Hi, the people who build service and delivery robots keep asking us for a hub motor wheel, and I want one in the range. Their robot drives and steers on two of them, one each side. Ours should be the 6.5 inch, 24 V, 250 W class. Each wheel carries 75 kg and takes three times that for a moment at a door sill. I need 6 N m all day at 200 rpm, in rooms up to 40 °C, and 18 N m for a few seconds. With the power off, staff must be able to push the robot away. The robot's own drive does the braking, so leave a brake out. Nobody will ever look after the tyres.

The robot holds the wheel from one side only, in a 6 mm steel plate with a 10 mm slot that leans 22 degrees from upright, and an M14 x 1.5 nut. The axle line sits 85 mm above the floor, so the wheel is 170 mm across. From axle tip to outer face there's room for 130 mm, and the whole thing should stay under 3.5 kg. The drive wants A and B position signals with 4096 lines a turn, three commutation signals 120 electrical degrees apart, and a 10 k temperature sensor. Floors get wet and dusty, so IP65 please. The plugs lie inside the robot and don't count.

We're a small-motor maker, and I'm planning on 20,000 wheels a year. Two limits on our side: our casting tools open in one straight line, with no slides, and the final assembly bench has presses but nothing to heat parts with.

The designer's answer:

## What 75 kg and 6 N m mean at an axle held from one side

- Load: 750 N steady and 2,250 N in a knock, at the tyre's mid-plane.
- Thrust: 6 N m / 0.085 m = 71 N at the floor, and 212 N at peak.
- Speed: 200 rpm × 0.534 m = 1.8 m/s.
- Output: 6 N m × 20.9 rad/s = 126 W. The 250 W class would need 12 N m all day at this speed, twice the torque asked for. I design for the torque.

## Getting the torque inside 130 mm

| Choice | Taken | Weighed against it | Why that loses |
|---|---|---|---|
| Drive | outer rotor, direct | inner rotor, direct | at a 30 mm gap radius, the same force per area needs a core 78 mm long, not 28; the wheel grows to 168 mm |
| | | small motor with 10:1 gears | the motor's drag reaches the tread tenfold when pushed; gears add backlash and noise |
| Bearings | one each side of the load, 40 mm apart | a pair together on the chassis side | 10 mm apart, the inner one carries 2,550 N, and 7,650 N in a knock, over its static rating of about 3.2 kN |
| Position | magnet and chip on the axis | optical disc round the axle | 4096 lines on a 40 mm disc are 0.03 mm apart, so a speck of bearing grease hides several |

The axle, wound core and boards stand still. Shell, magnets, covers and tyre turn, so no wire crosses the turning joint.

## Motor: 27 teeth under 30 magnets

The core is 100 mm across and 28 mm long. Rated torque asks for 6 / (2π × 0.05² × 0.028) = 13.6 kPa at its surface. Twenty-seven teeth and 30 poles line up 270 times a turn, which keeps the cogging steps small. The fifteen pole pairs give 50 Hz at 200 rpm, so 0.5 mm sheet is thin enough.

The magnets are 2.75 mm thick, with 0.5 mm of air. Each carries half its flux sideways into the ring behind it: 5.3 mm at about 1 T through 3.25 mm of steel is 1.6 T.

Each tooth has 16 turns of four 0.53 mm strands, nine coils to a phase. That is 144 turns of about 84 mm in 0.88 mm² of copper: 0.24 ohm cold, 0.32 at 110 °C. I estimate 7 A for 6 N m and 23 A for 18 N m. At 7 A the copper loses 3 × 7² × 0.32 = 47 W, and 51 W at 140 °C. I also estimate that 200 rpm at rated torque takes 21 V, of the 22.8 V that a drive makes from 24 V.

## The torque's way back to the chassis plate

A tongue on each lamination sits in a groove of the carrier. The press fit centres the carrier on the axle, and a 6 mm key takes the torque. At 18 N m the key presses on the aluminium with 1,740 N / 21.5 mm² = 81 MPa, about half its yield.

At the plate, 40 N m on the nut clamps with about 14 kN. Friction between plate and washer, beside the slot, holds 14 kN × 0.15 × 9 mm = 19 N m. The flats and a washer tab in the slot back it up.

## Axle

The plate's face lies 50.5 mm from the load. 750 N × 50.5 mm = 37.9 N m on a thread root with flats and a 7 mm cable bore (143 mm³) gives 265 MPa, and a knock 795. Tempered to 34 HRC, 42CrMo4 yields at about 900 MPa: enough for the bending, but not with the nut's tension on top. So the axle is tempered to 42 HRC and yields at about 1,200. The axle stands still, so the steady load doesn't reverse. The section is stronger along the flats, so the 22 degree slot matters.

The axle-side 6003 bearing carries 300 N and the end one 450 N. Their outer rings turn under the load and are pressed cold into the covers, 0.03 mm tight. The inner rings slide on the axle. Each bearing stops the wheel one way, and a picked shim sets the end play under 0.1 mm.

## Pieces, materials and what each process asks

| Piece | Material | Process | What it asks of the shape |
|---|---|---|---|
| Shell, two covers, carrier | aluminium A380 | die-cast, fits turned | draft along the axis only; O-ring grooves are turned |
| Tyre | natural rubber | compression moulded | leaning groove walls |
| Back iron | steel S235 | turned from tube | both diameters in one chucking |
| 48 plain and 8 notched laminations | M400-50A | stamped | flat sheets, rounded slot corners |
| End caps | PPS-GF40 | injection moulded | one flat parting face |
| Slot liners, wedges, board sheet | aramid paper | die-cut | flat, liners folded |
| Axle | 42CrMo4 | turned, milled, tempered, ground | bearing seats that step down toward the ends |
| Encoder disc; magnet bush | 6061-T6; brass C360 | turned, the disc's slot milled | round, holes along the axis |
| Shield cup, tab washer; spacer washer | DC01; C45 | drawn or stamped; the spacer washer then hardened | even thickness |
| Hall and encoder boards | FR4 | etched, reflowed | flat |

Magnets, coil wire, bearings, shaft seal, O-rings, key, screws, nut, sensors and plugs are bought.

## Sensing without a wire across the joint

A 6 mm magnet in the closed cover turns in front of a chip on the axle's end. Magnet and board are 2.3 mm apart and the chip stands 1.1 mm high, which leaves 1.2 mm. The chip is set to 4096 lines before its board is fitted, since its setting pins have no wires out. A steel cup shields them from the winding. Three Hall latches sit in notches 40 degrees apart, which puts their signals 120 electrical degrees apart. A 10 k thermistor is glued to a coil.

## Leads through a 7 mm bore

Three 1 mm² phase leads and one nine-core cable share a 6 mm sleeve. They enter through a window in the axle's collar, which is potted against water and pull. They leave by a notch in one flat near the tip. With the 6 mm plate on, the nut stops about 1.5 mm short of that notch. The plugs are 9.8 and 9 mm across and staggered, so washers, nut and axle-side cover pass over them. Sealant holds the inner wires away from the turning cover.

## Assembly against the magnets' pull

1. Press the bonded core on the carrier; fit caps and liners, wind and varnish.
2. Draw the leads through the bare axle, pot them, and press the stator on over its key.
3. Fit the Hall board, joints and encoder.
4. Press the back iron into the shell, bond in the magnets, and press the tyre on over wet adhesive.
5. Lower the rotor over the stator on a guide. Fit the axle cover, shim and closed cover.

For service, two M3 jacking threads push the closed cover off. Its bearing passes over the 16.7 mm encoder disc. One bearing alone can't stop the rotor tilting onto the core, so this job needs the guide too.

## Check against the brief

- **75 kg:** to be tested at the clamped joint. The axle holds, with 265 MPa of bending and about 210 from the nut, against 1,200. The spacer washer may see up to 435 MPa at the shoulder's edge, enough to dent plain C45 slightly. About 230 of that is the nut's, so a knock brings 230 + 3 × 205 = 845 MPa, and more where the joint opens. A dent would slacken the nut, so the washer is hardened to 45 HRC and yields at about 1,200. The tab washer is still soft DC01, which yields at 280 at most. Beside the slot it sees 78 MPa from the nut and 96 from the load, so 78 + 3 × 96 = 366 in a knock: it has to be of harder steel.
- **Three times the load:** to be tested. Bending alone is 795 MPa. If the clamped joint relieves none of it, the nut's tension takes the outer fibre to 795 + 210 = 1,005 MPa, against 1,200 at 42 HRC. Harder steel is touchier at the thread root, so repeated knocks have to be tested too.
- **6 N m at 200 rpm from 24 V:** to be tested; 21 of 22.8 V leaves little room.
- **All day at 40 °C:** to be tested. I estimate the winding 100 K over the air, so 40 + 100 = 140 °C, against 155 for the class F wire. PET film is usually rated for 130 °C, which is enough for about 30 °C air, and nylon cable ties for less; PA6 caps would be near their limit too. So the liners, wedges and board sheet are aramid paper, the caps PPS, the ties aramid lacing tape and the sealant on the inner wires silicone. All stand 155 °C, at a higher price. The winding still sits right at the drive's cut-back of 140 °C, and at a crawl it would pass it, so 6 N m all day in 40 °C air has to be tested. At a crawl I estimate 40 + 115 = 155 °C, so the drive won't hold 6 N m there. That takes a longer core and winding, for which 12 mm and 0.4 kg are free. The potting in the axle's window is polyurethane, which bonds to the leads but is rated for 130 °C. It lies further from the heat than the winding, and the same test must show that it stays at least 10 K cooler. The Hall board lies right over the coils, and common FR4 is rated for 130 °C too. If the test doesn't show the board 10 K cooler as well, it has to be glass-polyimide.
- **18 N m for seconds:** to be tested. The key holds it; the clamping does so only just, 19 N m, with the flats behind it. That friction is a guess, so the flats have to be shown to hold alone. After a long run heat rules: 23 A loses 51 × (23 / 7)² = 550 W in 286 g of copper, 5 K a second, so from 140 °C the drive cuts out at 150 in 2 seconds. The winding has to start cooler. The current alone takes about 20 V, so this torque comes only at low speed; is that enough for you?
- **250 W:** missed as continuous output, which is 126 W. Do you need 250 W all day, or is the class only a name? The full figure takes 12 N m at 200 rpm, and so a core about twice as long: 118 + 28 = 146 mm, over your 130 mm, and over 3.5 kg too. The model doesn't have that core.
- **Pushing without power:** to be tested. There are no gears or brake; cogging, iron loss and seal drag remain.
- **Tyre upkeep:** it is solid, so there is no air to keep up. How long the 1.5 mm tread lasts, and whether the rubber cracks with age, isn't shown and needs a wear and ozone test.
- **Slot, plate and nut:** met. The flats are 9.9 mm apart; at a full 10 the robot's slot would need a plus tolerance.
- **170 mm:** met unloaded, with a 0.2 mm mould seam on the crown. Under 75 kg the rubber gives and the axle line sinks a little below 85 mm; how far is to be tested.
- **130 mm:** met, 118.
- **3.5 kg:** met by estimate, 3.1.
- **Signals:** met, with the encoder chip set to 4096 lines before it goes in.
- **IP65:** to be tested. There is no vent, and warming from 20 to 80 °C raises the inside pressure by a fifth.
- **Straight-opening tools, no heated fits at final assembly:** met. The castings' drafts, 1 to 5 degrees, run along the axis, and the stator, 0.03 mm tight, is pressed on cold.
- **20,000 a year:** casting, moulding and stamping suit it. Stations for 540,000 coils and 600,000 magnets a year are still to be worked out.

design.py (build123d, millimetres) builds the pieces and their assembly, and ends with product, the parts list, where each made piece names the folder of its shop programs. Its other words: bodies: what moves as one, the first standing still; joins: how the copies of a body hold; joints: a tree, each at 0 in the pose drawn; flexible: thin and springy; cables: drawn only; order: each copy with the way it comes from, and how far; show: about six seconds of the product at work; stands: false if it is held, hung or bolted down; mounted: what a wall, door or bench holds; part_of: the larger machine; in_place: wound, tied or threaded where it sits; carries: the load of its use; yearly: how many are made in a year; spec: the ratings, loads, sizes and flows of such a product; drives: what moves each axis; tools: tool points with their payload. Part 1 of 2:

FILE: design.py
"""6.5 inch servo hub motor wheel: 24 V, 6 N m, direct drive, 4096-line magnetic encoder.

Every round piece has the wheel's axis as its z. Stations along the axle count from the tyre's
mid-plane, negative toward the nut.
"""
import math

from build123d import *


# ---- Tyre: the diameters are as fitted. It is drawn wholly as moulded, before the shell stretches it to them
TYRE_D = 170
TYRE_W = 45
CROWN_R = 32
SHOULDER_R = 4
SEAM_W, SEAM_H = 0.4, 0.2  # the mould's seam round the crown
TYRE_STRETCH = 1  # keeps the adhesive pressed to the shell
TYRE_SQUEEZE = 0.5  # under each flange; the stretch takes 0.07 of it
RECESS_PLAY = 0.4  # round each flange
TREAD_PITCHES = 54
TREAD_DEPTH = 1.5
RUN_OUT_D = 151.6
GROOVE_LEAN = 20  # lets the mould's segments draw
# Half a stepped cross groove with its two sipes, and a shoulder slot: (across the tyre, from and to round it)
SHOULDER_ROWS = [(17, 4.3, 6), (20.2, 4.3, 6), (23, 4.3, 6)]
CROSS_GROOVE = [(2.4, -0.9, 1.3), (2.8, -1.9, 5), (4, -1.9, 5.2), (4.7, 1.4, 3.8), (10.6, 3.5, 5.9), (10.9, 2.2, 7.7), (12.3, 2.2, 7.7), (12.6, 4.3, 6), *SHOULDER_ROWS]
SHOULDER_SLOT = [(15.8, 4.4, 5.9), *SHOULDER_ROWS]

# ---- Rotor shell: two rings on a middle web, with six screw bosses that also key the tyre
SHELL_D = 131
SHELL_W = 38
SHELL_WALL = 2.3
SHELL_WEB = 4
SHELL_DRAFT = 1
POCKET_DRAFT = 2
SHELL_MOUTH = 114  # the back iron passes the O-ring's seat without touching it
SHELL_BORE = 113
SHELL_STEP_BORE = 111
SCREWS = 6
SCREW_PCD = 123
SCREW_D = 4
SCREW_L = 12
SCREW_TAP_DEPTH = 10.5
SCREW_DRILL_DEPTH = 12.5
SCREW_BOSS_W = 7
TYRE_KEY_D = 5
TYRE_KEY_PCD = 128.4
LEAD_IN = 0.5

# ---- Covers, from their seat on the shell outward
FLANGE_D = 136
FLANGE_EDGE = 0.3
CONE_BASE_D = 108
CONE_TOP_D = 94
AXLE_FLANGE_T = 4.3
AXLE_COVER_H = 14
CLOSED_FLANGE_T = 3.5
CLOSED_COVER_H = 16
BOSS_BASE_D = 47
BOSS_TOP_D = 34
BOSS_H = 4.5
COVER_EDGE_R = 1
COVER_WALL = 3
SPIGOT_L = 4.3
SPIGOT_BORE = 104.2
SPIGOT_DRAFT = 4
SPIGOT_PLAY = 0.04  # H7/g6
HUB_D = 41
HUB_DRAFT = 2
HUB_PROUD = 0.3  # beyond its bearing
RIBS = 6
RIB_T = 2.4
RIB_H = 2.5
SCREW_HOLE_D = 4.5
SCREW_SINK_D = 9  # ISO 10642 M4
CORD = 1.5  # O-rings, squeezed by a fifth
RING_GROOVE_W = 2
RING_GROOVE_DEPTH = 1.2
RING_GROOVE_Z = -2.2
JACK_D, JACK_PCD, JACK_ANGLES = 3, 115, (90, 270)  # two M3 screws push the closed cover off the shell

# ---- Bearings and shaft seal
# Two 6003-2RS C3. Their outer rings turn under the load and are pressed into the covers; the inner rings slide on the axle.
# Each lies between a shoulder of its cover and one of the axle, so that one stops the wheel each way.
BEARING_BORE, BEARING_D, BEARING_W, BEARING_RING_D = 17, 35, 10, 22.8
BEARING_SEAT_D = 34.97  # P6: it takes 0.009 of the C3 play, and is still 0.01 tight with the covers at 80 C
JOURNAL_D = 16.99  # g6
OUTER_BEARING_Z = -19
INNER_SHOULDER_Z = 10
SHIM_D, SHIM_BORE, SHIM_T = 24, 17.1, 1  # DIN 988, picked for an end play under 0.1
SEAL_D, SEAL_W, SEAL_SEAT_L = 30, 7, 7.3
SEAL_LIP_BORE = 21

# ---- Motor: 27 teeth, 30 poles
TEETH = 27
POLES = 30
CORE_D = 100
CORE_BORE = 57
SHEET_T = 0.5
SHEETS = 56
NOTCHED_SHEETS = 8
CORE_L = SHEETS * SHEET_T
TOOTH_W = 5
SLOT_ROOT = 34.3  # centre of the slot's round bottom
SLOT_TOP = 47.8
SLOT_MOUTH = 2
SLOT_CORNER_R = 0.4
TOOTH_PITCH = 360 / TEETH
HALF_PITCH = math.radians(TOOTH_PITCH / 2)
SLOT_ROOT_R = SLOT_ROOT * math.sin(HALF_PITCH) - TOOTH_W / 2
TONGUE_W, TONGUE_H = 4, 1
PEGS, PEG_PCD, PEG_HOLE_D, PEG_L = 3, 64, 2, 2.5
HALL_ANGLES = (-3 * TOOTH_PITCH, 0, 3 * TOOTH_PITCH)  # 120 electrical degrees apart
NOTCH_W, NOTCH_FLOOR = 4.3, 48.35
CAP_BORE, CAP_T, CAP_COLLAR_T, CAP_FENCE_T, CAP_FENCE_H = 60.2, 1.5, 1.5, 1.2, 2.5
CAP_D = 95.6
LINER_T, LINER_PLAY, LINER_LEG = 0.25, 0.02, 13.2
LINER_L = CORE_L + 2 * CAP_T
WEDGE_T, WEDGE_W = 0.5, 5.8
COIL_FROM, COIL_TO = 34.2, 46.3
COIL_END = 19
AIR_GAP = 0.5
MAGNET_W = 10.58  # +0/-0.02: the thirty close the ring to 1 mm in all, and so set their own pitch
IRON_BORE = 106.6
IRON_LIP_BORE, IRON_LIP_T = 105, 0.8  # the magnets' stop
IRON_L = CORE_L + IRON_LIP_T
GLUE_LINE = 0.05
IRON_PRESS = 0.1  # 0.03 is left at 80 C, so a knurl takes the torque
IRON_KNURL_L = 8

# ---- Stator carrier
CORE_PRESS = 0.08
CARRIER_LIP_D, CARRIER_LIP_T = 59.6, 3.5
CARRIER_RIM_BORE = 50
CARRIER_HUB_D = 34
CARRIER_HUB_L = 15
CARRIER_NOSE_D, CARRIER_NOSE_H = 21.4, 0.8  # the shim stops it, 0.2 away
CARRIER_WEB_T = 3
CARRIER_DRAFT = 2.5
CARRIER_WINDOWS, SPOKE_W, WINDOW_RIM = 6, 6, 1.5
TONGUE_PLAY = 0.1

# ---- Axle: tempered to 42 HRC, it yields at 1,200 MPa; the rated load gives 265 at the thread's root, a 3 g knock 795, and the nut adds 210
TIP_Z = -83
SHOULDER_Z = -44
THREAD_D, THREAD_PITCH, THREAD_END_Z = 14, 1.5, -49  # M14 x 1.5
THREAD_CHAMFER = 1
FLATS = 9.9  # slides into a 10 mm chassis slot
FLAT_BLEND = 0.5  # into the shoulder
FLAT_TILT = 22
SHANK_D, SHANK_END_Z = 16, -39.5
SEAL_TRACK_D, SEAL_TRACK_Z = 16.95, -37.7  # the bearing passes it without scoring it
COLLAR_D = 22
SEAT_D, SEAT_Z = 19, -6
SEAT_PRESS = 0.03  # centres the carrier, the key takes the torque
JOURNAL_END_Z, PILOT_D, END_Z = 20.5, 15, 21.7
CABLE_BORE, CABLE_BORE_END_Z = 7, -10
WINDOW_W, WINDOW_R, WINDOW_FROM, WINDOW_TO = 6.6, 2.2, -18, -7
WINDOW_FLOOR, WINDOW_CHAMFER, NOTCH_CHAMFER = -1, 0.8, 0.4
NOTCH_END_Z = -71.5  # the leads' way out, in the far flat
GROOVE_W, GROOVE_FLOOR, GROOVE_END_Z = 4, 5, -13  # for the encoder wires
KEY_W, KEY_L, KEY_Z, KEY_SHAFT_DEPTH, KEY_HUB_DEPTH = 6, 14, 2, 3.5, 2.8  # DIN 6885
END_SCREW_D, END_SCREW_L, END_TAP_DEPTH, END_DRILL_DEPTH = 3, 8, 7, 9
DOWEL_D, DOWEL_L, DOWEL_AT, DOWEL_DEPTH = 2, 5, 5.3, 3  # a spring pin, which grips a hole drilled before hardening
DOWEL_WALL, DOWEL_SLOT, DOWEL_TAPER = 0.4, 0.24, 0.45  # ISO 8752

# ---- Nut and washers
SPACER_T = 3.5
TAB_WASHER_T = 3
WASHER_PLAY = 0.2
SPACER_D = 24
SPACER_FLATS = FLATS + 2 * FLAT_BLEND  # its hole clears the flats' blends
TAB_WASHER_D = 22.5
TAB_W, TAB_ROOT, TAB_BEND_R, TAB_ANGLE, TAB_L = 9.8, 12, 1.9, 35, 3.1  # the tab fills the chassis slot
NUT_AF, NUT_H, NUT_FLANGE_D, NUT_FLANGE_T, NUT_FLANGE_R = 21, 13, 27.5, 4, 1.9
NUT_TURN = 37

# ---- Encoder: disc and board pass through the end bearing's bore
DISC_D, DISC_H = 16.7, 5.3
DISC_PILOT_DEPTH, DISC_PLAY = 1, 0.05
DISC_RECESS_D, DISC_RECESS = 7, 0.5
DISC_SLOT_L, DISC_SLOT_W = 6.6, 2.6
END_HOLE_D, END_SINK_D = 3.4, 6.8
ENCODER_BOARD_D, BOARD_T = 16, 1.2
BOARD_SCREW_D, BOARD_SCREW_L, BOARD_SCREW_PCD, BOARD_HOLE_D = 2, 5, 11.2, 2.2
BOARD_SCREW_ANGLES = (0, 180)
ENCODER_PAD_Y, ENCODER_PAD_PITCH = 5.6, 1.4
WIRE_HOLE_D = 0.6
CHIP_L, CHIP_W, CHIP_T, CHIP_LIFT = 5, 4.4, 1, 0.1  # TSSOP-16
CHIP_SPAN, CHIP_FOOT_W, CHIP_FOOT_T, CHIP_PITCH = 6.4, 0.22, 0.15, 0.65
CUP_D, CUP_H, CUP_T, CUP_R, CUP_HOLE_D = 29, 8, 0.5, 1.5, 9.2
BUSH_D, BUSH_H, BUSH_SEAT = 9, 3.5, 1
TARGET_D, TARGET_H = 6, 2.5

# ---- Hall board, sensors and winding joints
HALL_BOARD_IN, HALL_BOARD_OUT, HALL_BOARD_SPAN = 35, 47.5, 46
INSULATOR_IN, INSULATOR_OUT, INSULATOR_SPAN, INSULATOR_T = 32.5, 48.4, 49, 0.5
HALL_W, HALL_H, HALL_T, HALL_LEG, HALL_LEG_PITCH, HALL_LEG_END = 4.1, 3, 1.5, 0.4, 1.27, 44.6
PAD_R, PAD_STEP = 37.5, 3.6
MAIN_PADS = [(k - 4) * PAD_STEP for k in range(9)]
ENCODER_PADS = [(k + 6) * PAD_STEP for k in range(4)]
THERMISTOR_PADS = [-6 * PAD_STEP, -7 * PAD_STEP]
BEAD_D, BEAD_L, BEAD_AT, BEAD_TOOTH = 2.4, 5, 42, -5
JOINT_D, JOINT_L, JOINT_AT = 4, 14, 39
JOINT_ANGLES = [-(8.5 + 3 * k) * TOOTH_PITCH for k in range(3)]
STAR_D, STAR_ANGLE = 5.5, 1.5 * TOOTH_PITCH
TIE_W, TIE_T = 2.5, 0.8  # two turns of lacing tape

# ---- Leads and plugs
PHASE_D, SIGNAL_D, WIRE_D, WINDING_D = 1.8, 3, 0.6, 1
PHASE_AT, PHASE_ANGLES, SIGNAL_AT = 1.8, (0, -63, 63), -1.2  # from the middle of their round bundle
CORE_PITCH, JACKET_END = 0.7, 10
SLEEVE_D, SLEEVE_T, SLEEVE_BEND = 6, 0.3, 8  # 1 of play in the axle's bore, 0.6 in window and notch
SLEEVE_OUT, SLEEVE_IN_ANGLE = 9, 45  # it stands out of the notch, and ends halfway round the bend in the window
WIRE_SLEEVE_T = 0.3
POTTING_FROM, POTTING_D, POTTING_W = 1, 24.6, 10
LANE_R, LANE_START, LANE_STEP = 22.3, -32, 20  # the phase leads' way round the well of the carrier
CLIMB_R, CLIMB_FOOT, CLIMB_TOP = 24.9, -13.3, -20.3  # all wires leave the well close to its wall
FAN_TOP = -22.6
BEAD_TOP, BEAD_SPAN = -23, (-18, 36)  # sealant on the carrier's lip, over the signal wires
DAB_SPAN, WELL_DAB_SPAN = (22, 46), (-67, -57)  # over each phase lead, from its joint; over two of them in the well
# The plugs pass the washers and the nut one after the other: the signal lead is the shorter
PLUG_X = 2
POWER_PLUG_D, POWER_PLUG_L, POWER_PLUG_Y = 9.8, 20, 85
SIGNAL_PLUG_D, SIGNAL_PLUG_L, SIGNAL_PLUG_Y = 9, 20, 132

# ---- Stations that follow from the sizes above
SEAT_H = SHELL_W / 2
SHELL_MEAN_D = SHELL_D - SEAT_H * math.tan(math.radians(SHELL_DRAFT))
TYRE_BORE = round(SHELL_MEAN_D - TYRE_STRETCH, 1)
BOSS_TOP = AXLE_COVER_H + BOSS_H
INNER_BEARING_Z = INNER_SHOULDER_Z + SHIM_T
OUTER_SEAT = -OUTER_BEARING_Z - SEAT_H  # in the axle cover
INNER_SEAT = INNER_BEARING_Z - SEAT_H  # in the closed cover
CUP_SEAT = CLOSED_COVER_H - COVER_WALL
JOURNAL_Z = OUTER_BEARING_Z - BEARING_W
DISC_Z = END_Z - DISC_PILOT_DEPTH
WINDOW_Z, WINDOW_L = (WINDOW_FROM + WINDOW_TO) / 2, WINDOW_TO - WINDOW_FROM
TURN_IN_Z = WINDOW_TO - WINDOW_W / 2  # where the bundle stands in the window
TURN_OUT_Z = TIP_Z + WINDOW_W / 2  # and in the notch
SIGNAL_OUT_Z = TURN_IN_Z - SIGNAL_AT
JOINT_H = COIL_END + JOINT_D / 2
STAR_H = COIL_END + STAR_D / 2
HALL_BOARD_TOP = COIL_END + INSULATOR_T + BOARD_T
UP = (Align.CENTER, Align.CENTER, Align.MIN)
DOWN = (Align.CENTER, Align.CENTER, Align.MAX)


def tan(degrees):
    return math.tan(math.radians(degrees))


def polar(radius, degrees, z=0):
    return Vector(radius * math.cos(math.radians(degrees)), radius * math.sin(math.radians(degrees)), z)


def turned(outline, rounds=()):
    """A solid of revolution about z from (radius, z) corners; rounds lists (corner, radius)."""
    with BuildPart(mode=Mode.PRIVATE) as solid:
        with BuildSketch(Plane.XZ) as section:
            with BuildLine():
                Polyline(*outline, close=True)
            make_face()
            for corner, radius in rounds:
                fillet(section.vertices().sort_by_distance((*corner, 0))[0], radius)
        revolve(axis=Axis.Z)
    return solid.part


def sector(inner, outer, span, corner):
    """A piece of a flat ring, span degrees to each side of +x."""
    with BuildSketch(mode=Mode.PRIVATE) as ring:
        Circle(outer)
        Circle(inner, mode=Mode.SUBTRACT)
        Polygon((0, 0), polar(2 * outer, -span), polar(2 * outer, span), align=None, mode=Mode.INTERSECT)
        fillet(ring.vertices(), corner)
    return ring.sketch


def countersunk_hole(sink_d, hole_d, depth):
    """What a drill and a 90 degree countersink take out below z = 0."""
    return turned([(0, 0), (sink_d / 2, 0), (hole_d / 2, (hole_d - sink_d) / 2), (hole_d / 2, -depth), (0, -depth)])


def tapped_hole(d, pitch, thread, drilled):
    """A blind tapped hole below z = 0, with its chamfer and the drill's point."""
    core = (d - pitch) / 2
    return turned([(0, 0), (d / 2 + 0.2, 0), (d / 2, -0.2), (d / 2, -thread), (core, -thread), (core, -drilled), (0, -drilled - core * tan(31))])


# ======== Turning link


def moulded(d):
    """The diameter in the mould that grows to d on the shell: rubber keeps its volume."""
    return round(math.sqrt(d**2 - SHELL_MEAN_D**2 + TYRE_BORE**2), 1)


def tyre_carcass():
    """The tyre before its tread is sunk."""
    crown, bore, half = moulded(TYRE_D) / 2, TYRE_BORE / 2, SEAT_H + TYRE_SQUEEZE
    with BuildPart(mode=Mode.PRIVATE) as carcass:
        with BuildSketch(Plane.XZ) as section:
            with Locations((crown - CROWN_R, 0)):
                Circle(CROWN_R)
            with Locations((bore, 0)):
                Rectangle(TYRE_D, TYRE_W, align=(Align.MIN, Align.CENTER), mode=Mode.INTERSECT)
            fillet(section.vertices().filter_by(lambda v: FLANGE_D / 2 < v.X < crown - 1), SHOULDER_R)
            with Locations((crown, 0)):
                Rectangle(2 * SEAM_H, SEAM_W)
        revolve(axis=Axis.Z)
        with PolarLocations((TYRE_KEY_PCD - TYRE_STRETCH) / 2, SCREWS):  # grooves for the shell's keys
            Cylinder(TYRE_KEY_D / 2, TYRE_W, mode=Mode.SUBTRACT)
        recess = moulded(FLANGE_D + RECESS_PLAY) / 2
        for side in (1, -1):  # recesses for the covers' flanges, and the bore's lead-in
            outline = [(0, half - 2 * LEAD_IN), (bore - LEAD_IN, half - 2 * LEAD_IN), (bore + LEAD_IN, half), (recess, half), (recess, TYRE_W), (0, TYRE_W)]
            add(turned([(r, side * z) for r, z in outline]), mode=Mode.SUBTRACT)
    return carcass.part


def groove(rows):
    """A tread groove at +x with leaning walls. Its floor follows the crown, and runs out level at the shoulder."""
    lean, high = tan(GROOVE_LEAN), TREAD_DEPTH + 0.8
    with BuildPart(mode=Mode.PRIVATE) as cutter:
        for across, first, last in rows:
            radius = max(moulded(TYRE_D) / 2 - CROWN_R + math.sqrt(CROWN_R**2 - across**2) - TREAD_DEPTH, moulded(RUN_OUT_D) / 2)
            floor, first, last = math.sqrt(radius**2 - (first + last) ** 2 / 4), first + TREAD_DEPTH * lean, last - TREAD_DEPTH * lean
            with BuildSketch(Plane.XY.offset(across)):
                Polygon((floor, first), (floor + high, first - high * lean), (floor + high, last + high * lean), (floor, last), align=None)
        loft(ruled=True)
    return cutter.part


def make_tyre():
    cross = groove([(-across, -last, -first) for across, first, last in reversed(CROSS_GROOVE)] + CROSS_GROOVE)
    slot = groove(SHOULDER_SLOT).rotate(Axis.Z, 180 / TREAD_PITCHES)
    with BuildPart() as tyre:
        add(tyre_carcass())
        add([cutter.rotate(Axis.Z, k * 360 / TREAD_PITCHES, transform=True) for k in range(TREAD_PITCHES) for cutter in (cross, slot, slot.rotate(Axis.X, 180))], mode=Mode.SUBTRACT)
    return tyre.part


def shell_pocket():
    """The cored pocket between two screw bosses, open at +z and centred on +x."""
    lean = (SEAT_H - SHELL_WEB / 2) * tan(POCKET_DRAFT)
    with BuildSketch(Plane.XY.offset(SHELL_WEB / 2), mode=Mode.PRIVATE) as floor:
        Circle(SHELL_D / 2 - SEAT_H * tan(SHELL_DRAFT) - SHELL_WALL - lean)
        Circle(SHELL_BORE / 2 + SHELL_WALL + lean, mode=Mode.SUBTRACT)
        apex = (SCREW_BOSS_W / 2 + lean) / math.sin(math.pi / SCREWS)
        Polygon((apex, 0), Vector(apex, 0) + polar(SHELL_D, -180 / SCREWS), Vector(apex, 0) + polar(SHELL_D, 180 / SCREWS), align=None, mode=Mode.INTERSECT)
        fillet(floor.vertices(), 1)
    with BuildPart(mode=Mode.PRIVATE) as pocket:
        extrude(floor.sketch, amount=SEAT_H, taper=-POCKET_DRAFT)
        fillet(pocket.faces().sort_by(Axis.Z)[0].edges(), 0.7)
    return pocket.part


def shell_drum(half=SEAT_H):
    """The shell with its drafted outside, tyre keys and pockets, before it is bored and tapped."""
    drop, pocket = half * tan(SHELL_DRAFT), shell_pocket()
    barrel, key = (turned([(0, -half), (d / 2 - drop, -half), (d / 2, 0), (d / 2 - drop, half), (0, half)]) for d in (SHELL_D, TYRE_KEY_D))
    with BuildPart(mode=Mode.PRIVATE) as drum:
        add(barrel)
        with PolarLocations(TYRE_KEY_PCD / 2, SCREWS):
            add(key)
        with PolarLocations(0, SCREWS, start_angle=180 / SCREWS):
            add(pocket, mode=Mode.SUBTRACT)
            add(pocket, rotation=(180, 0, 0), mode=Mode.SUBTRACT)
    return drum.part


# The shell's bore as (radius, z), from the axle side
SHELL_INSIDE = [(SHELL_MOUTH / 2 + LEAD_IN, -SEAT_H), (SHELL_MOUTH / 2, LEAD_IN - SEAT_H), (SHELL_MOUTH / 2, -IRON_L / 2), (SHELL_BORE / 2, LEAD_IN - IRON_L / 2),
                (SHELL_BORE / 2, IRON_L / 2), (SHELL_STEP_BORE / 2, IRON_L / 2), (SHELL_STEP_BORE / 2, SEAT_H - LEAD_IN), (SHELL_STEP_BORE / 2 + LEAD_IN, SEAT_H)]


def make_rotor_shell():
    hole = tapped_hole(SCREW_D, 0.7, SCREW_TAP_DEPTH, SCREW_DRILL_DEPTH)
    with BuildPart() as shell:
        add(shell_drum())
        add(turned([(0, -SEAT_H), *SHELL_INSIDE, (0, SEAT_H)]), mode=Mode.SUBTRACT)
        for face in (Plane.XY.offset(SEAT_H), Plane.XY.rotated((180, 0, 0)).offset(SEAT_H)):
            with Locations(face), PolarLocations(SCREW_PCD / 2, SCREWS):
                add(hole, mode=Mode.SUBTRACT)
    return shell.part


def make_back_iron():
    """The end at -z, which goes in last, has a straight knurl; it is drawn plain."""
    with BuildPart() as ring:
        Cylinder((SHELL_BORE + IRON_PRESS) / 2, IRON_L)
        with Locations((0, 0, -IRON_L / 2)):
            Cylinder(IRON_BORE / 2, CORE_L, align=UP, mode=Mode.SUBTRACT)
        rims = ring.edges().filter_by(GeomType.CIRCLE).group_by(Axis.Z)
        chamfer(rims[0] + rims[-1], LEAD_IN)
        Cylinder(IRON_LIP_BORE / 2, IRON_L, mode=Mode.SUBTRACT)
    return ring.part


def make_rotor_magnet():
    """Flat toward the air gap, its back ground to the ring; north and south faces alternate."""
    with BuildPart() as magnet:
        with BuildSketch():
            Circle(IRON_BORE / 2 - GLUE_LINE)
            with Locations((CORE_D / 2 + AIR_GAP, 0)):
                Rectangle(MAGNET_W, MAGNET_W, align=(Align.MIN, Align.CENTER), mode=Mode.INTERSECT)
        extrude(amount=CORE_L / 2, both=True)
        chamfer(magnet.edges().filter_by(GeomType.CIRCLE), 0.2)
    return magnet.part


def cover_dish(flange_t, height, spigot_d, hub_z, boss_h=0):
    """A cover before it is bored: flange, spigot, cone, face, solid hub and ribs. It seats on z = 0."""
    slope = (CONE_BASE_D - CONE_TOP_D) / 2 / (height - flange_t)
    inside = height - COVER_WALL
    cone_in = CONE_BASE_D / 2 - COVER_WALL * math.hypot(1, slope) + slope * flange_t  # the inner cone's radius at z = 0
    knee = (cone_in - SPIGOT_BORE / 2 + SPIGOT_L * tan(SPIGOT_DRAFT)) / (slope - tan(SPIGOT_DRAFT))
    spigot = (spigot_d - SPIGOT_PLAY) / 2
    hub_root = (HUB_D / 2 + (inside - hub_z) * tan(HUB_DRAFT), inside)
    dish_root = (cone_in - slope * inside, inside)
    foot, brow = (CONE_BASE_D / 2, flange_t), (CONE_TOP_D / 2, height)
    boss = [(BOSS_BASE_D / 2, height), (BOSS_TOP_D / 2, height + boss_h)] if boss_h else []
    outline = [(0, hub_z), (HUB_D / 2, hub_z), hub_root, dish_root, (cone_in - slope * knee, knee), (SPIGOT_BORE / 2, -SPIGOT_L),
               (spigot - LEAD_IN, -SPIGOT_L), (spigot, LEAD_IN - SPIGOT_L), (spigot, 0), (FLANGE_D / 2, 0),
               (FLANGE_D / 2, flange_t - FLANGE_EDGE), (FLANGE_D / 2 - FLANGE_EDGE, flange_t), foot, brow, *boss, (0, height + boss_h)]
    with BuildPart(mode=Mode.PRIVATE) as dish:
        add(turned(outline, [(corner, COVER_EDGE_R) for corner in (hub_root, dish_root, foot, brow, *boss)]))
        with BuildSketch(Plane.XY.offset(inside + 0.5)):
            with PolarLocations((HUB_D + CONE_TOP_D) / 4, RIBS, start_angle=180 / RIBS):
                Rectangle((CONE_TOP_D - HUB_D) / 2 + 2, RIB_T)
        extrude(amount=-RIB_H - 0.5, taper=5)
    return dish.part


def axle_cover_dish():
    return cover_dish(AXLE_FLANGE_T, AXLE_COVER_H, SHELL_MOUTH, OUTER_SEAT - HUB_PROUD, BOSS_H)


def closed_cover_dish():
    return cover_dish(CLOSED_FLANGE_T, CLOSED_COVER_H, SHELL_STEP_BORE, INNER_SEAT - HUB_PROUD)


def bearing_seat(start):
    z = start - HUB_PROUD
    return [(BEARING_SEAT_D / 2 + LEAD_IN, z), (BEARING_SEAT_D / 2, z + LEAD_IN), (BEARING_SEAT_D / 2, start + BEARING_W)]


# Bores as (radius, z), from the hub's end inward
SEAL_SEAT = OUTER_SEAT + BEARING_W + SEAL_SEAT_L
AXLE_COVER_BORE = [*bearing_seat(OUTER_SEAT), (SEAL_D / 2 + 0.3, OUTER_SEAT + BEARING_W), (SEAL_D / 2, OUTER_SEAT + BEARING_W + 0.8),
                   (SEAL_D / 2, SEAL_SEAT), (SEAL_LIP_BORE / 2, SEAL_SEAT), (SEAL_LIP_BORE / 2, BOSS_TOP)]
CLOSED_COVER_BORE = [*bearing_seat(INNER_SEAT), (CUP_D / 2 + GLUE_LINE, INNER_SEAT + BEARING_W), (CUP_D / 2 + GLUE_LINE, CUP_SEAT),
                     (BUSH_D / 2, CUP_SEAT), (BUSH_D / 2, CUP_SEAT + BUSH_SEAT)]


def cover(dish, bore, spigot_d, flange_t):
    hole = countersunk_hole(SCREW_SINK_D, SCREW_HOLE_D, flange_t)
    with BuildPart(mode=Mode.PRIVATE) as lid:
        add(dish)
        add(turned([(0, bore[0][1]), *bore, (0, bore[-1][1])]), mode=Mode.SUBTRACT)
        with BuildSketch(Plane.XZ):  # O-ring groove
            with Locations((spigot_d / 2, RING_GROOVE_Z)):
                Rectangle(2 * RING_GROOVE_DEPTH, RING_GROOVE_W)
        revolve(axis=Axis.Z, mode=Mode.SUBTRACT)
        with Locations((0, 0, flange_t)), PolarLocations(SCREW_PCD / 2, SCREWS):
            add(hole, mode=Mode.SUBTRACT)
    return lid.part


def make_axle_cover():
    return cover(axle_cover_dish(), AXLE_COVER_BORE, SHELL_MOUTH, AXLE_FLANGE_T)


def make_closed_cover():
    with BuildPart() as lid:
        add(cover(closed_cover_dish(), CLOSED_COVER_BORE, SHELL_STEP_BORE, CLOSED_FLANGE_T))
        with Locations(*[polar(JACK_PCD / 2, angle, CLOSED_FLANGE_T) for angle in JACK_ANGLES]):
            add(countersunk_hole(JACK_D + 0.4, JACK_D, CLOSED_FLANGE_T), mode=Mode.SUBTRACT)
    return lid.part


def make_shield_cup():
    with BuildPart() as cup:
        Cylinder(CUP_D / 2, CUP_H, align=UP)
        fillet(cup.edges().sort_by(Axis.Z)[0], CUP_R + CUP_T)
        offset(amount=-CUP_T, openings=cup.faces().sort_by(Axis.Z)[-1])
        Cylinder(CUP_HOLE_D / 2, CUP_T, align=UP, mode=Mode.SUBTRACT)
    return cup.part


def make_magnet_bush():
    with BuildPart() as bush:
        Cylinder((BUSH_D - GLUE_LINE) / 2, BUSH_H, align=UP)
        chamfer(bush.edges().filter_by(GeomType.CIRCLE), 0.3)
        with Locations((0, 0, BUSH_H)):
            Cylinder((TARGET_D + GLUE_LINE) / 2, TARGET_H, align=DOWN, mode=Mode.SUBTRACT)
    return bush.part


# ======== Fixed link


def slot_half_width(along):
    return along * math.tan(HALF_PITCH) - TOOTH_W / 2 / math.cos(HALF_PITCH)


def slot_sketch(top, mouth=True):
    """One slot about +x: round bottom, the sides of two parallel teeth, and the mouth between their tips."""
    tangent = Vector(SLOT_ROOT, 0) + polar(SLOT_ROOT_R, 90 + TOOTH_PITCH / 2)
    side = [(tangent.X, tangent.Y), (top, slot_half_width(top))] + [(top, SLOT_MOUTH / 2), (CORE_D / 2 + 1, SLOT_MOUTH / 2)] * mouth
    with BuildSketch(mode=Mode.PRIVATE) as slot:
        with BuildLine():
            Polyline(*side, *[(x, -y) for x, y in reversed(side)])
            ThreePointArc((tangent.X, -tangent.Y), (SLOT_ROOT - SLOT_ROOT_R, 0), side[0])
        make_face()
        if mouth:
            fillet(slot.vertices().filter_by(lambda v: abs(v.X - top) < 0.01), SLOT_CORNER_R)
    return slot.sketch


def lamination(notched):
    slot = slot_sketch(SLOT_TOP)
    with BuildPart(mode=Mode.PRIVATE) as sheet:
        with BuildSketch():
            Circle(CORE_D / 2)
            Circle(CORE_BORE / 2, mode=Mode.SUBTRACT)
            with Locations((-CORE_BORE / 2, 0)):  # the tongue that takes the torque
                RectangleRounded(2 * TONGUE_H, TONGUE_W, SLOT_CORNER_R)
            with PolarLocations(0, TEETH, start_angle=TOOTH_PITCH / 2):
                add(slot, mode=Mode.SUBTRACT)
            with PolarLocations(PEG_PCD / 2, PEGS):
                Circle(PEG_HOLE_D / 2, mode=Mode.SUBTRACT)
            if notched:
                with Locations(*[Rot(0, 0, angle) * Pos(NOTCH_FLOOR, 0) for angle in HALL_ANGLES]):
                    RectangleRounded(NOTCH_W, NOTCH_W, 0.25, align=(Align.MIN, Align.CENTER), mode=Mode.SUBTRACT)
        extrude(amount=SHEET_T)
    return sheet.part


def make_lamination():
    return lamination(False)


def make_notched_lamination():
    return lamination(True)


def end_cap_plate():
    """The end cap's outline: a ring with a finger on each tooth."""
    slot = slot_sketch(CORE_D / 2, mouth=False)
    with BuildSketch(mode=Mode.PRIVATE) as plate:
        Circle(CAP_D / 2)
        Circle(CAP_BORE / 2, mode=Mode.SUBTRACT)
        with PolarLocations(0, TEETH, start_angle=TOOTH_PITCH / 2):
            add(slot, mode=Mode.SUBTRACT)
    return plate.sketch


def make_end_cap():
    """Lies on the core at z = 0; collar and fences keep the coils on the teeth."""
    collar_h, bore = COIL_END - CORE_L / 2, CAP_BORE / 2
    lean = (collar_h - CAP_T) * tan(2)
    with BuildPart() as cap:
        extrude(end_cap_plate(), amount=CAP_T)
        add(turned([(bore, CAP_T), (bore + CAP_COLLAR_T, CAP_T), (bore + CAP_COLLAR_T - lean, collar_h), (bore + lean, collar_h)]))
        with BuildSketch(Plane.XY.offset(CAP_T)):
            with PolarLocations(COIL_TO + 0.1 + CAP_FENCE_T / 2, TEETH):
                Rectangle(CAP_FENCE_T, TOOTH_W - 0.4)
        extrude(amount=CAP_FENCE_H, taper=2)
        with PolarLocations(PEG_PCD / 2, PEGS):
            Cone(PEG_HOLE_D / 2 - 0.2, PEG_HOLE_D / 2 - 0.05, PEG_L, align=DOWN)
    return cap.part


LINER_R = SLOT_ROOT_R - LINER_PLAY - LINER_T


def make_slot_liner():
    """Aramid paper folded to a U about z, open toward +x."""
    lean = TOOTH_PITCH / 2
    with BuildPart() as liner:
        with BuildSketch():
            with BuildLine():
                for r in (LINER_R, LINER_R + LINER_T):
                    CenterArc((0, 0), r, 90 + lean, 180 - 2 * lean)
                for side in (1, -1):
                    inner, outer, leg = polar(LINER_R, side * (90 + lean)), polar(LINER_R + LINER_T, side * (90 + lean)), polar(LINER_LEG, side * lean)
                    Polyline(inner, inner + leg, outer + leg, outer)
            make_face()
        extrude(amount=LINER_L / 2, both=True)
    return liner.part


def make_slot_wedge():
    with BuildPart() as wedge:
        with BuildSketch():
            RectangleRounded(WEDGE_W, LINER_L, 1)
        extrude(amount=WEDGE_T)
    return wedge.part


def make_coil():
    """16 turns round the tooth on +x, drawn as one block; it fills half of each slot."""
    with BuildPart() as coil:
        for along in (COIL_FROM, COIL_TO):
            with BuildSketch(Plane.YZ.offset(along)):
                RectangleRounded(2 * (along * math.tan(HALF_PITCH) - 0.08), 2 * COIL_END, COIL_END - LINER_L / 2)
        loft()
        Box(CORE_D, TOOTH_W + 2 * (LINER_T + 2 * LINER_PLAY), LINER_L, mode=Mode.SUBTRACT)
    return coil.part


CARRIER_WEB_Z = SEAT_Z + CARRIER_HUB_L / 2
CARRIER_BACK = -CORE_L / 2 - CARRIER_LIP_T
CARRIER_NOSE_Z = SEAT_Z + CARRIER_HUB_L + CARRIER_NOSE_H


def carrier_wheel():
    """Rim with its stop lip, pierced web and solid hub."""
    rim, hub, seat = CARRIER_RIM_BORE / 2, CARRIER_HUB_D / 2, (CORE_BORE + CORE_PRESS) / 2
    back, front, draft = CARRIER_WEB_Z - CARRIER_WEB_T / 2, CARRIER_WEB_Z + CARRIER_WEB_T / 2, tan(CARRIER_DRAFT)
    hub_end, nose = SEAT_Z + CARRIER_HUB_L, hub - (back - SEAT_Z) * draft
    roots = [(hub, back), (rim, back), (rim, front), (hub, front)]
    with BuildSketch(Plane.XY.offset(back), mode=Mode.PRIVATE) as windows:
        Circle(rim - WINDOW_RIM)
        Circle(hub + WINDOW_RIM, mode=Mode.SUBTRACT)
        with PolarLocations(rim, CARRIER_WINDOWS):
            Rectangle(rim, SPOKE_W, mode=Mode.SUBTRACT)
        fillet(windows.vertices(), 2)
    with BuildPart(mode=Mode.PRIVATE) as wheel:
        add(turned([(0, SEAT_Z), (nose, SEAT_Z), *roots[:2], (rim + (back - CARRIER_BACK) * draft, CARRIER_BACK),
                    (CARRIER_LIP_D / 2, CARRIER_BACK), (CARRIER_LIP_D / 2, -CORE_L / 2), (seat, -CORE_L / 2),
                    (seat, CORE_L / 2 - LEAD_IN), (seat - LEAD_IN, CORE_L / 2), (rim + (CORE_L / 2 - front) * draft, CORE_L / 2),
                    *roots[2:], (nose, hub_end), (CARRIER_NOSE_D / 2 + CARRIER_NOSE_H, hub_end), (CARRIER_NOSE_D / 2, CARRIER_NOSE_Z), (0, CARRIER_NOSE_Z)],
                   [(root, 1) for root in roots]))
        extrude(windows.sketch, amount=CARRIER_WEB_T, taper=5, mode=Mode.SUBTRACT)
    return wheel.part


def make_stator_carrier():
    r = SEAT_D / 2
    with BuildPart() as carrier:
        add(carrier_wheel())
        add(turned([(0, SEAT_Z), (r + LEAD_IN, SEAT_Z), (r, SEAT_Z + LEAD_IN), (r, CARRIER_NOSE_Z), (0, CARRIER_NOSE_Z)]), mode=Mode.SUBTRACT)
        Box(r + KEY_HUB_DEPTH, KEY_W, CORE_L, align=(Align.MAX, Align.CENTER, Align.CENTER), mode=Mode.SUBTRACT)
        with Locations((TONGUE_H + 2 * TONGUE_PLAY - CORE_BORE / 2, 0, 0)):  # groove for the laminations' tongues
            Box(TONGUE_W, TONGUE_W + TONGUE_PLAY, 2 * CORE_L, align=(Align.MAX, Align.CENTER, Align.CENTER), mode=Mode.SUBTRACT)
    return carrier.part


# The axle's outside as (radius, z), from each end to the collar
AXLE_OUTER_END = [(THREAD_D / 2 - THREAD_CHAMFER, TIP_Z), (THREAD_D / 2, TIP_Z + THREAD_CHAMFER), (THREAD_D / 2, SHOULDER_Z),
                  (SHANK_D / 2, SHOULDER_Z), (SHANK_D / 2, SHANK_END_Z), (SEAL_TRACK_D / 2, SEAL_TRACK_Z), (SEAL_TRACK_D / 2, JOURNAL_Z),
                  (JOURNAL_D / 2, JOURNAL_Z), (JOURNAL_D / 2, OUTER_BEARING_Z), (COLLAR_D / 2, OUTER_BEARING_Z)]
AXLE_INNER_END = [(PILOT_D / 2 - 0.3, END_Z), (PILOT_D / 2, END_Z - 0.3), (PILOT_D / 2, JOURNAL_END_Z),
                  (JOURNAL_D / 2 - LEAD_IN, JOURNAL_END_Z), (JOURNAL_D / 2, JOURNAL_END_Z - LEAD_IN), (JOURNAL_D / 2, INNER_SHOULDER_Z),
                  (SEAT_D / 2 - 0.3, INNER_SHOULDER_Z), ((SEAT_D + SEAT_PRESS) / 2, INNER_SHOULDER_Z - LEAD_IN), ((SEAT_D + SEAT_PRESS) / 2, SEAT_Z), (COLLAR_D / 2, SEAT_Z)]


def lead_opening(z, length, top, edge):
    """A pocket from +x into the cable bore, chamfered by edge where it meets the face at x = top."""
    with BuildPart(mode=Mode.PRIVATE) as opening:
        for x, reach, taper in ((WINDOW_FLOOR, top - edge - WINDOW_FLOOR, 0), (top - edge, 3, -45)):
            with BuildSketch(Plane.YZ.offset(x)):
                with Locations((0, z)):
                    RectangleRounded(WINDOW_W, length, WINDOW_R)
            extrude(amount=reach, taper=taper)
    return opening.part


def axle_window():
    return lead_opening(WINDOW_Z, WINDOW_L, COLLAR_D / 2, WINDOW_CHAMFER)


def make_axle():
    """The leads' window and notch face +x, the key -x, the encoder wires' groove +y."""
    bore = CABLE_BORE / 2
    with BuildPart() as axle:
        add(turned([(bore + LEAD_IN, TIP_Z), *AXLE_OUTER_END, *reversed(AXLE_INNER_END), (0, END_Z),
                    (0, CABLE_BORE_END_Z + bore * tan(20)), (bore, CABLE_BORE_END_Z), (bore, TIP_Z + LEAD_IN)]))
        with BuildSketch(Plane.XZ):
            with Locations((FLATS, SHOULDER_Z), (-FLATS, SHOULDER_Z)):
                RectangleRounded(FLATS, SHOULDER_Z - TIP_Z + 2 * FLAT_BLEND, FLAT_BLEND, align=(Align.CENTER, Align.MAX))
        extrude(amount=THREAD_D, both=True, mode=Mode.SUBTRACT)
        add(axle_window(), mode=Mode.SUBTRACT)
        add(lead_opening(TIP_Z, 2 * (NOTCH_END_Z - TIP_Z), FLATS / 2, NOTCH_CHAMFER), mode=Mode.SUBTRACT)
        with BuildSketch(Plane.YZ.offset(KEY_SHAFT_DEPTH - SEAT_D / 2)):
            with Locations((0, KEY_Z)):
                SlotOverall(KEY_L, KEY_W, rotation=90)
        extrude(amount=-KEY_W, mode=Mode.SUBTRACT)
        with BuildSketch(Plane.XZ.offset(-GROOVE_FLOOR)):
            with Locations((0, END_Z)):
                SlotOverall(2 * (END_Z - GROOVE_END_Z), GROOVE_W, rotation=90)
        extrude(amount=-COLLAR_D, mode=Mode.SUBTRACT)
        with Locations((0, 0, END_Z)):
            add(tapped_hole(END_SCREW_D, 0.5, END_TAP_DEPTH, END_DRILL_DEPTH), mode=Mode.SUBTRACT)
        with Locations((0, -DOWEL_AT, END_Z)):
            add(turned([(0, 0), (DOWEL_D / 2, 0), (DOWEL_D / 2, -DOWEL_DEPTH - 0.5), (0, -DOWEL_DEPTH - 0.5 - DOWEL_D / 2 * tan(31))]), mode=Mode.SUBTRACT)
    return axle.part


def keyed_washer(d, flats=FLATS):
    """A washer's outline, with a hole that fits the axle's flats."""
    with BuildSketch(mode=Mode.PRIVATE) as hole:
        Circle((THREAD_D + WASHER_PLAY) / 2)
        Rectangle(flats + WASHER_PLAY, d, mode=Mode.INTERSECT)
    with BuildSketch(mode=Mode.PRIVATE) as washer:
        Circle(d / 2)
        add(hole.sketch, mode=Mode.SUBTRACT)
    return washer.sketch


def make_spacer_washer():
    with BuildPart() as washer:
        extrude(keyed_washer(SPACER_D, SPACER_FLATS), amount=SPACER_T)
    return washer.part


def make_tab_washer():
    """Its tab stands along +y and is bent up, toward the nut."""
    outer = TAB_BEND_R + TAB_WASHER_T
    with BuildPart() as washer:
        with BuildSketch():
            add(keyed_washer(TAB_WASHER_D))
            with Locations((0, TAB_ROOT)):
                Rectangle(TAB_W, TAB_WASHER_T, align=(Align.CENTER, Align.MAX))
        extrude(amount=TAB_WASHER_T)
        with BuildSketch(Plane.YZ):
            with BuildLine():
                centre, way = Vector(TAB_ROOT, outer), polar(TAB_L, TAB_ANGLE)
                inside, outside = CenterArc(centre, TAB_BEND_R, -90, TAB_ANGLE), CenterArc(centre, outer, -90, TAB_ANGLE)
                Polyline(inside @ 1, inside @ 1 + way, outside @ 1 + way, outside @ 1)
                Line(inside @ 0, outside @ 0)
            make_face()
        extrude(amount=TAB_W / 2, both=True)
    return washer.part


def make_encoder_disc():
    """Its skirt centres it on the axle's end; its chamfer leads the end bearing on."""
    r, pilot, floor = DISC_D / 2, (PILOT_D + DISC_PLAY) / 2, DISC_H - DISC_RECESS
    with BuildPart() as disc:
        add(turned([(0, DISC_PILOT_DEPTH), (pilot, DISC_PILOT_DEPTH), (pilot, 0.2), (pilot + 0.2, 0), (r, 0),
                    (r, DISC_H - LEAD_IN), (r - LEAD_IN, DISC_H), (DISC_RECESS_D / 2, DISC_H), (DISC_RECESS_D / 2, floor), (0, floor)]))
        with Locations((0, 0, floor)):
            add(countersunk_hole(END_SINK_D, END_HOLE_D, floor), mode=Mode.SUBTRACT)
        with BuildSketch():
            with Locations((0, ENCODER_PAD_Y)):  # the wires' way to the board
                SlotOverall(DISC_SLOT_L, DISC_SLOT_W)
            with Locations((0, -DOWEL_AT)):
                Circle(DOWEL_D / 2 + DISC_PLAY)
            with Locations(*[polar(BOARD_SCREW_PCD / 2, angle) for angle in BOARD_SCREW_ANGLES]):
                Circle(BOARD_SCREW_D / 2)
        extrude(amount=DISC_H, mode=Mode.SUBTRACT)
    return disc.part


ENCODER_BOARD_PADS = [((k - 1.5) * ENCODER_PAD_PITCH, ENCODER_PAD_Y) for k in range(4)]


def make_encoder_board():
    with BuildPart() as board:
        with BuildSketch():
            Circle(ENCODER_BOARD_D / 2)
            with Locations(*[polar(BOARD_SCREW_PCD / 2, angle) for angle in BOARD_SCREW_ANGLES]):
                Circle(BOARD_HOLE_D / 2, mode=Mode.SUBTRACT)
            with Locations(*ENCODER_BOARD_PADS):
                Circle(WIRE_HOLE_D / 2, mode=Mode.SUBTRACT)
        extrude(amount=BOARD_T)
    return board.part


def make_hall_board():
    """Faces the axle cover, so its angles run against the stator's."""
    with BuildPart() as board:
        with BuildSketch():
            add(sector(HALL_BOARD_IN, HALL_BOARD_OUT, HALL_BOARD_SPAN, 1))
            with Locations(*[polar(PAD_R, -angle) for angle in MAIN_PADS + ENCODER_PADS + THERMISTOR_PADS]):
                Circle(WIRE_HOLE_D / 2, mode=Mode.SUBTRACT)
        extrude(amount=BOARD_T)
    return board.part


def make_insulating_sheet():
    with BuildPart() as sheet:
        extrude(sector(INSULATOR_IN, INSULATOR_OUT, INSULATOR_SPAN, 1), amount=INSULATOR_T)
    return sheet.part


# ======== Bought parts


def make_hall_sensor():
    """TO-92S body in a tooth's notch, its marked face toward the magnets and its three legs bent over the board; z = 0 is the core's end."""
    face, top = NOTCH_FLOOR + GLUE_LINE, HALL_BOARD_TOP - CORE_L / 2
    leg = face + (HALL_T - HALL_LEG) / 2
    with BuildPart() as sensor:
        with Locations((face, 0, -0.5)):
            Box(HALL_T, HALL_W, HALL_H, align=(Align.MIN, Align.CENTER, Align.MAX))
        chamfer(sensor.edges().filter_by(Axis.Z), 0.25)
        for k in (-1, 0, 1):
            with BuildSketch(Plane.XZ.offset(k * HALL_LEG_PITCH)):
                Polygon((leg, -1), (leg + HALL_LEG, -1), (leg + HALL_LEG, top - 0.4), (leg - 0.4, top + HALL_LEG),
                        (HALL_LEG_END, top + HALL_LEG), (HALL_LEG_END, top), (leg - 0.6, top), (leg, top - 0.6), align=None)
            extrude(amount=HALL_LEG / 2, both=True)
    return sensor.part


def make_encoder_chip():
    """Its body over two rows of feet, which are drawn as straight strips."""
    with BuildPart() as chip:
        with Locations((0, 0, CHIP_LIFT)):
            Box(CHIP_L, CHIP_W, CHIP_T, align=UP)
        with Locations(*[((k - 3.5) * CHIP_PITCH, 0) for k in range(8)]):
            Box(CHIP_FOOT_W, CHIP_SPAN, CHIP_FOOT_T, align=UP)
    return chip.part


def sleeve(d, length):
    with BuildPart(mode=Mode.PRIVATE) as body:
        Cylinder(d / 2, length, rotation=(90, 0, 0))
        fillet(body.edges().filter_by(GeomType.CIRCLE), d / 5)
    return body.part


def make_thermistor():
    return sleeve(BEAD_D, BEAD_L)


def make_phase_joint():
    return sleeve(JOINT_D, JOINT_L)


def make_star_joint():
    return sleeve(STAR_D, JOINT_L)


def lacing_tie(d):
    """Lacing tape with its knot."""
    with BuildPart(mode=Mode.PRIVATE) as tie:
        with BuildSketch(Plane.XZ):
            Circle(d / 2 + TIE_T)
            Circle(d / 2, mode=Mode.SUBTRACT)
        extrude(amount=TIE_W / 2, both=True)
        with Locations((d / 2, 0, 0.4)):
            Box(2, 3.5, 2.5, align=(Align.MIN, Align.CENTER, Align.CENTER))
    return tie.part


def lead_bundle(bore=0):
    """The sleeve from the axle's notch to its window; solid without a bore."""
    with BuildPart(mode=Mode.PRIVATE) as bundle:
        with BuildLine(Plane.XZ) as way:
            FilletPolyline((SLEEVE_OUT, TURN_OUT_Z), (0, TURN_OUT_Z), (0, TURN_IN_Z - SLEEVE_BEND), radius=SLEEVE_BEND)
            CenterArc((SLEEVE_BEND, TURN_IN_Z - SLEEVE_BEND), SLEEVE_BEND, 180, -SLEEVE_IN_ANGLE)
        with BuildSketch(Plane.YZ.offset(SLEEVE_OUT)):
            with Locations((0, TURN_OUT_Z)):
                Circle(SLEEVE_D / 2)
                if bore:
                    Circle(bore / 2, mode=Mode.SUBTRACT)
        sweep(path=way.wire())
    return bundle.part


def make_lead_sleeve():
    """Keeps the leads off the steel."""
    return lead_bundle(SLEEVE_D - 2 * SLEEVE_T)


def wire_room(d, corners, radius=0):
    """What a wire takes up along straights between corners, bent to radius or else to 3.05 diameters."""
    with BuildPart(mode=Mode.PRIVATE) as room:
        with BuildLine() as way:
            FilletPolyline(*corners, radius=max(radius, 3.05 * d))
        with BuildSketch(Plane(corners[0], z_dir=corners[1] - corners[0])):
            Circle(d / 2)
        sweep(path=way.wire())
    return room.part


PHASE_SPOTS = [polar(PHASE_AT, angle) for angle in PHASE_ANGLES]
CORE_SPOTS = [((k // 3 - 1) * CORE_PITCH, SIGNAL_OUT_Z + (k % 3 - 1) * CORE_PITCH) for k in range(9)]


def make_lead_potting():
    """Fills the axle's window and shuts the sleeve. Bonded to 9 mm of each lead and to the stripped cores, it stops water and takes a pull."""
    cables = [(PHASE_D, at.X, at.Y, POTTING_D) for at in PHASE_SPOTS] + [(SIGNAL_D, SIGNAL_AT, 0, JACKET_END)]
    rooms = [wire_room(d, [Vector(x, y, JOURNAL_Z), Vector(x, y, TURN_IN_Z - x), Vector(end, y, TURN_IN_Z - x)], SLEEVE_BEND - x) for d, x, y, end in cables]
    collar, sleeved = turned([(0, JOURNAL_Z), (COLLAR_D / 2, JOURNAL_Z), (COLLAR_D / 2, 0), (0, 0)]) - axle_window(), lead_bundle()
    with BuildPart() as potting:
        with BuildSketch(Plane.YZ.offset(POTTING_FROM)):
            with Locations((0, WINDOW_Z)):
                RectangleRounded(POTTING_W, WINDOW_L + 0.4, WINDOW_R)
        extrude(amount=POTTING_D)
        Cylinder(POTTING_D / 2, -2 * TIP_Z, mode=Mode.INTERSECT)
        for taken in (collar, sleeved, *rooms):
            add(taken, mode=Mode.SUBTRACT)
        with BuildSketch(Plane.YZ.offset(JACKET_END)):
            with Locations(*CORE_SPOTS):
                Circle(WIRE_D / 2)
        extrude(amount=POTTING_D, mode=Mode.SUBTRACT)
    return potting.part


def sealant(section, soft, span, rooms):
    """A bead of sealant round the axis over span, from (radius, z) corners, of which the soft ones are rounded."""
    with BuildPart(mode=Mode.PRIVATE) as bead:
        with BuildSketch(Plane.XZ.rotated((0, 0, span[0]))) as outline:
            with BuildLine():
                Polyline(*section, *soft, close=True)
            make_face()
            fillet([outline.vertices().sort_by_distance((*corner, 0))[0] for corner in soft], 0.8)
        revolve(axis=Axis.Z, revolution_arc=span[1] - span[0])
        add(rooms, mode=Mode.SUBTRACT)
    return bead.part


def lip_sealant(span, rooms):
    """Lies on the carrier's lip and the end cap's collar."""
    inner, lip, collar = CLIMB_R + 1.2, CARRIER_LIP_D / 2, CAP_BORE / 2 + CAP_COLLAR_T
    return sealant([(inner, CARRIER_BACK), (lip, CARRIER_BACK), (lip, -COIL_END), (collar, -COIL_END)], [(collar, BEAD_TOP), (inner, BEAD_TOP + 1)], span, rooms)


def pad_way(angle, z):
    """A signal wire's corners: up the wall of the carrier's well, over its lip, and from above into a pad of the Hall board."""
    return [polar(CLIMB_R, angle, z), polar(CLIMB_R, angle, CLIMB_TOP + 0.8), polar(INSULATOR_IN, angle, FAN_TOP), polar(PAD_R, angle, FAN_TOP), polar(PAD_R, angle, -HALL_BOARD_TOP)]


def joint_way():
    """A phase lead's corners out of the well and into a joint on +x."""
    return [polar(CLIMB_R - 0.9, 61, CLIMB_FOOT), polar(CLIMB_R, 42, CLIMB_TOP), Vector(JOINT_AT, 13, -JOINT_H), Vector(JOINT_AT, JOINT_L / 2, -JOINT_H)]


def well_way(k):
    """Phase lead k's corners round the well, until it turns up to its joint."""
    at = PHASE_SPOTS[k]
    return [polar(LANE_R + at.Y, LANE_START - n * LANE_STEP, TURN_IN_Z - at.X) for n in range(2 * k + 1)]

def make_wire_bead():
    """Holds the signal and encoder wires 4 mm off the turning cover, and spares their solder joints."""
    return lip_sealant(BEAD_SPAN, [wire_room(WIRE_D, pad_way(angle, TURN_IN_Z)[:-1]) for angle in MAIN_PADS + ENCODER_PADS])


def make_lead_dab():
    """Holds a phase lead where it passes the cover's hub."""
    return lip_sealant(DAB_SPAN, [wire_room(PHASE_D, joint_way())])


def make_well_dab():
    """Holds the two longer phase leads down in the carrier's well."""
    z, inner = TURN_IN_Z - PHASE_SPOTS[1].X, LANE_R - 3.5
    wall = [(CARRIER_RIM_BORE / 2 + (CARRIER_WEB_Z - CARRIER_WEB_T / 2 - level) * tan(CARRIER_DRAFT), level) for level in (z + 1.6, z - 1.6)]
    return sealant(wall, [(inner, z - 1.6), (inner, z + 1.6)], WELL_DAB_SPAN, [wire_room(PHASE_D, well_way(k)) for k in (1, 2)])


def make_wire_sleeve():
    """Lines the encoder disc's slot, shut in between the axle's end and the board."""
    with BuildPart() as lining:
        with BuildSketch():
            SlotOverall(DISC_SLOT_L, DISC_SLOT_W)
            offset(amount=-WIRE_SLEEVE_T, mode=Mode.SUBTRACT)
        extrude(amount=DISC_H - DISC_PILOT_DEPTH)
    return lining.part


def bearing_inner():
    with BuildPart(mode=Mode.PRIVATE) as ring:
        Cylinder(BEARING_RING_D / 2, BEARING_W, align=UP)
        Cylinder(BEARING_BORE / 2, BEARING_W, align=UP, mode=Mode.SUBTRACT)
        chamfer(ring.edges().filter_by(GeomType.CIRCLE).sort_by(SortBy.RADIUS)[:2], 0.4)
    return ring.part


def bearing_outer():
    """The outer ring with its two rubber seals, which lie a little below its faces."""
    inner, land, outer = BEARING_RING_D / 2 + 0.1, BEARING_D / 2 - 2.6, BEARING_D / 2
    half = [(inner, 0.3), (land, 0.3), (land, 0), (outer - 0.4, 0), (outer, 0.4)]
    return turned(half + [(r, BEARING_W - z) for r, z in reversed(half)])


def make_shaft_seal():
    r, h, w = SEAL_TRACK_D / 2, (SEAL_D - SEAL_TRACK_D) / 2, SEAL_W
    case = [(0.93, 0), (1, 0.1), (1, 0.9), (0.93, 1), (0.76, 1), (0.72, 0.95), (0.72, 0.28)]
    lips = [(0.3, 0.28), (0.25, 0.42), (0.3, 0.56), (0.41, 0.62), (0.41, 0.72), (0.36, 0.8), (0.36, 0.88), (0.3, 0.95), (0.23, 0.95),
            (0, 0.72), (0.205, 0.28), (0.21, 0.18), (0, 0.1), (0, 0.04), (0.22, 0)]
    return turned([(r + a * h, b * w) for a, b in case] + [(r + a * w, b * w) for a, b in lips])


def make_shim():
    with BuildPart() as shim:
        Cylinder(SHIM_D / 2, SHIM_T, align=UP)
        Cylinder(SHIM_BORE / 2, SHIM_T, align=UP, mode=Mode.SUBTRACT)
    return shim.part


def o_ring(bore):
    with BuildPart(mode=Mode.PRIVATE) as ring:
        Torus((bore - CORD) / 2, CORD / 2)
    return ring.part


def make_key():
    with BuildPart() as key:
        with BuildSketch():
            SlotOverall(KEY_L, KEY_W)
        extrude(amount=KEY_W)
        chamfer(key.faces().sort_by(Axis.Z)[0].edges() + key.faces().sort_by(Axis.Z)[-1].edges(), 0.3)
    return key.part


def make_dowel():
    with BuildPart() as pin:
        Cylinder(DOWEL_D / 2, DOWEL_L, align=UP)
        chamfer(pin.edges().filter_by(GeomType.CIRCLE), DOWEL_TAPER, DOWEL_WALL / 2)
        Cylinder(DOWEL_D / 2 - DOWEL_WALL, DOWEL_L, align=UP, mode=Mode.SUBTRACT)
        with Locations((DOWEL_D / 2, 0)):
            Box(DOWEL_D, DOWEL_SLOT, DOWEL_L, align=UP, mode=Mode.SUBTRACT)
    return pin.part


def make_encoder_magnet():
    with BuildPart() as magnet:
        Cylinder(TARGET_D / 2, TARGET_H, align=UP)
        chamfer(magnet.edges().filter_by(GeomType.CIRCLE), 0.2)
    return magnet.part


def countersunk_screw(d, length, socket):
    head = 1.12 * d
    with BuildPart(mode=Mode.PRIVATE) as screw:
        add(turned([(0, 0), (head, 0), (d / 2, d / 2 - head), (d / 2, 0.4 - length), (d / 2 - 0.4, -length), (0, -length)]))
        with BuildSketch():
            RegularPolygon(socket / 2, 6, major_radius=False)
        extrude(amount=-0.44 * d, mode=Mode.SUBTRACT)
    return screw.part


def make_board_screw():
    d = BOARD_SCREW_D
    with BuildPart() as screw:
        add(turned([(0, 0.8 * d), (d, 0.8 * d), (d, 0), (d / 2, 0), (d / 2, 0.25 - BOARD_SCREW_L), (d / 2 - 0.25, -BOARD_SCREW_L), (0, -BOARD_SCREW_L)], [((d, 0.8 * d), 0.45 * d)]))
        with Locations((0, 0, 0.8 * d)), PolarLocations(0, 2, angular_range=180):
            Box(d, d / 4, d / 2, align=DOWN, mode=Mode.SUBTRACT)
    return screw.part


def make_flange_nut():
    with BuildPart() as nut:
        with BuildSketch():
            RegularPolygon(NUT_AF / 2, 6, major_radius=False)
        extrude(amount=NUT_H)
        Cone(0.475 * NUT_AF + NUT_H * tan(60), 0.475 * NUT_AF, NUT_H, align=UP, mode=Mode.INTERSECT)
        rim = [(NUT_FLANGE_D / 2, 0), (NUT_FLANGE_D / 2, NUT_FLANGE_T)]
        add(turned([(0, 0), *rim, (0, NUT_FLANGE_T)], [(corner, NUT_FLANGE_R) for corner in rim]))
        r = THREAD_D / 2
        add(turned([(0, 0), (r + 0.7, 0), (r, 0.7), (r, NUT_H - 0.7), (r + 0.7, NUT_H), (0, NUT_H)]), mode=Mode.SUBTRACT)
    return nut.part
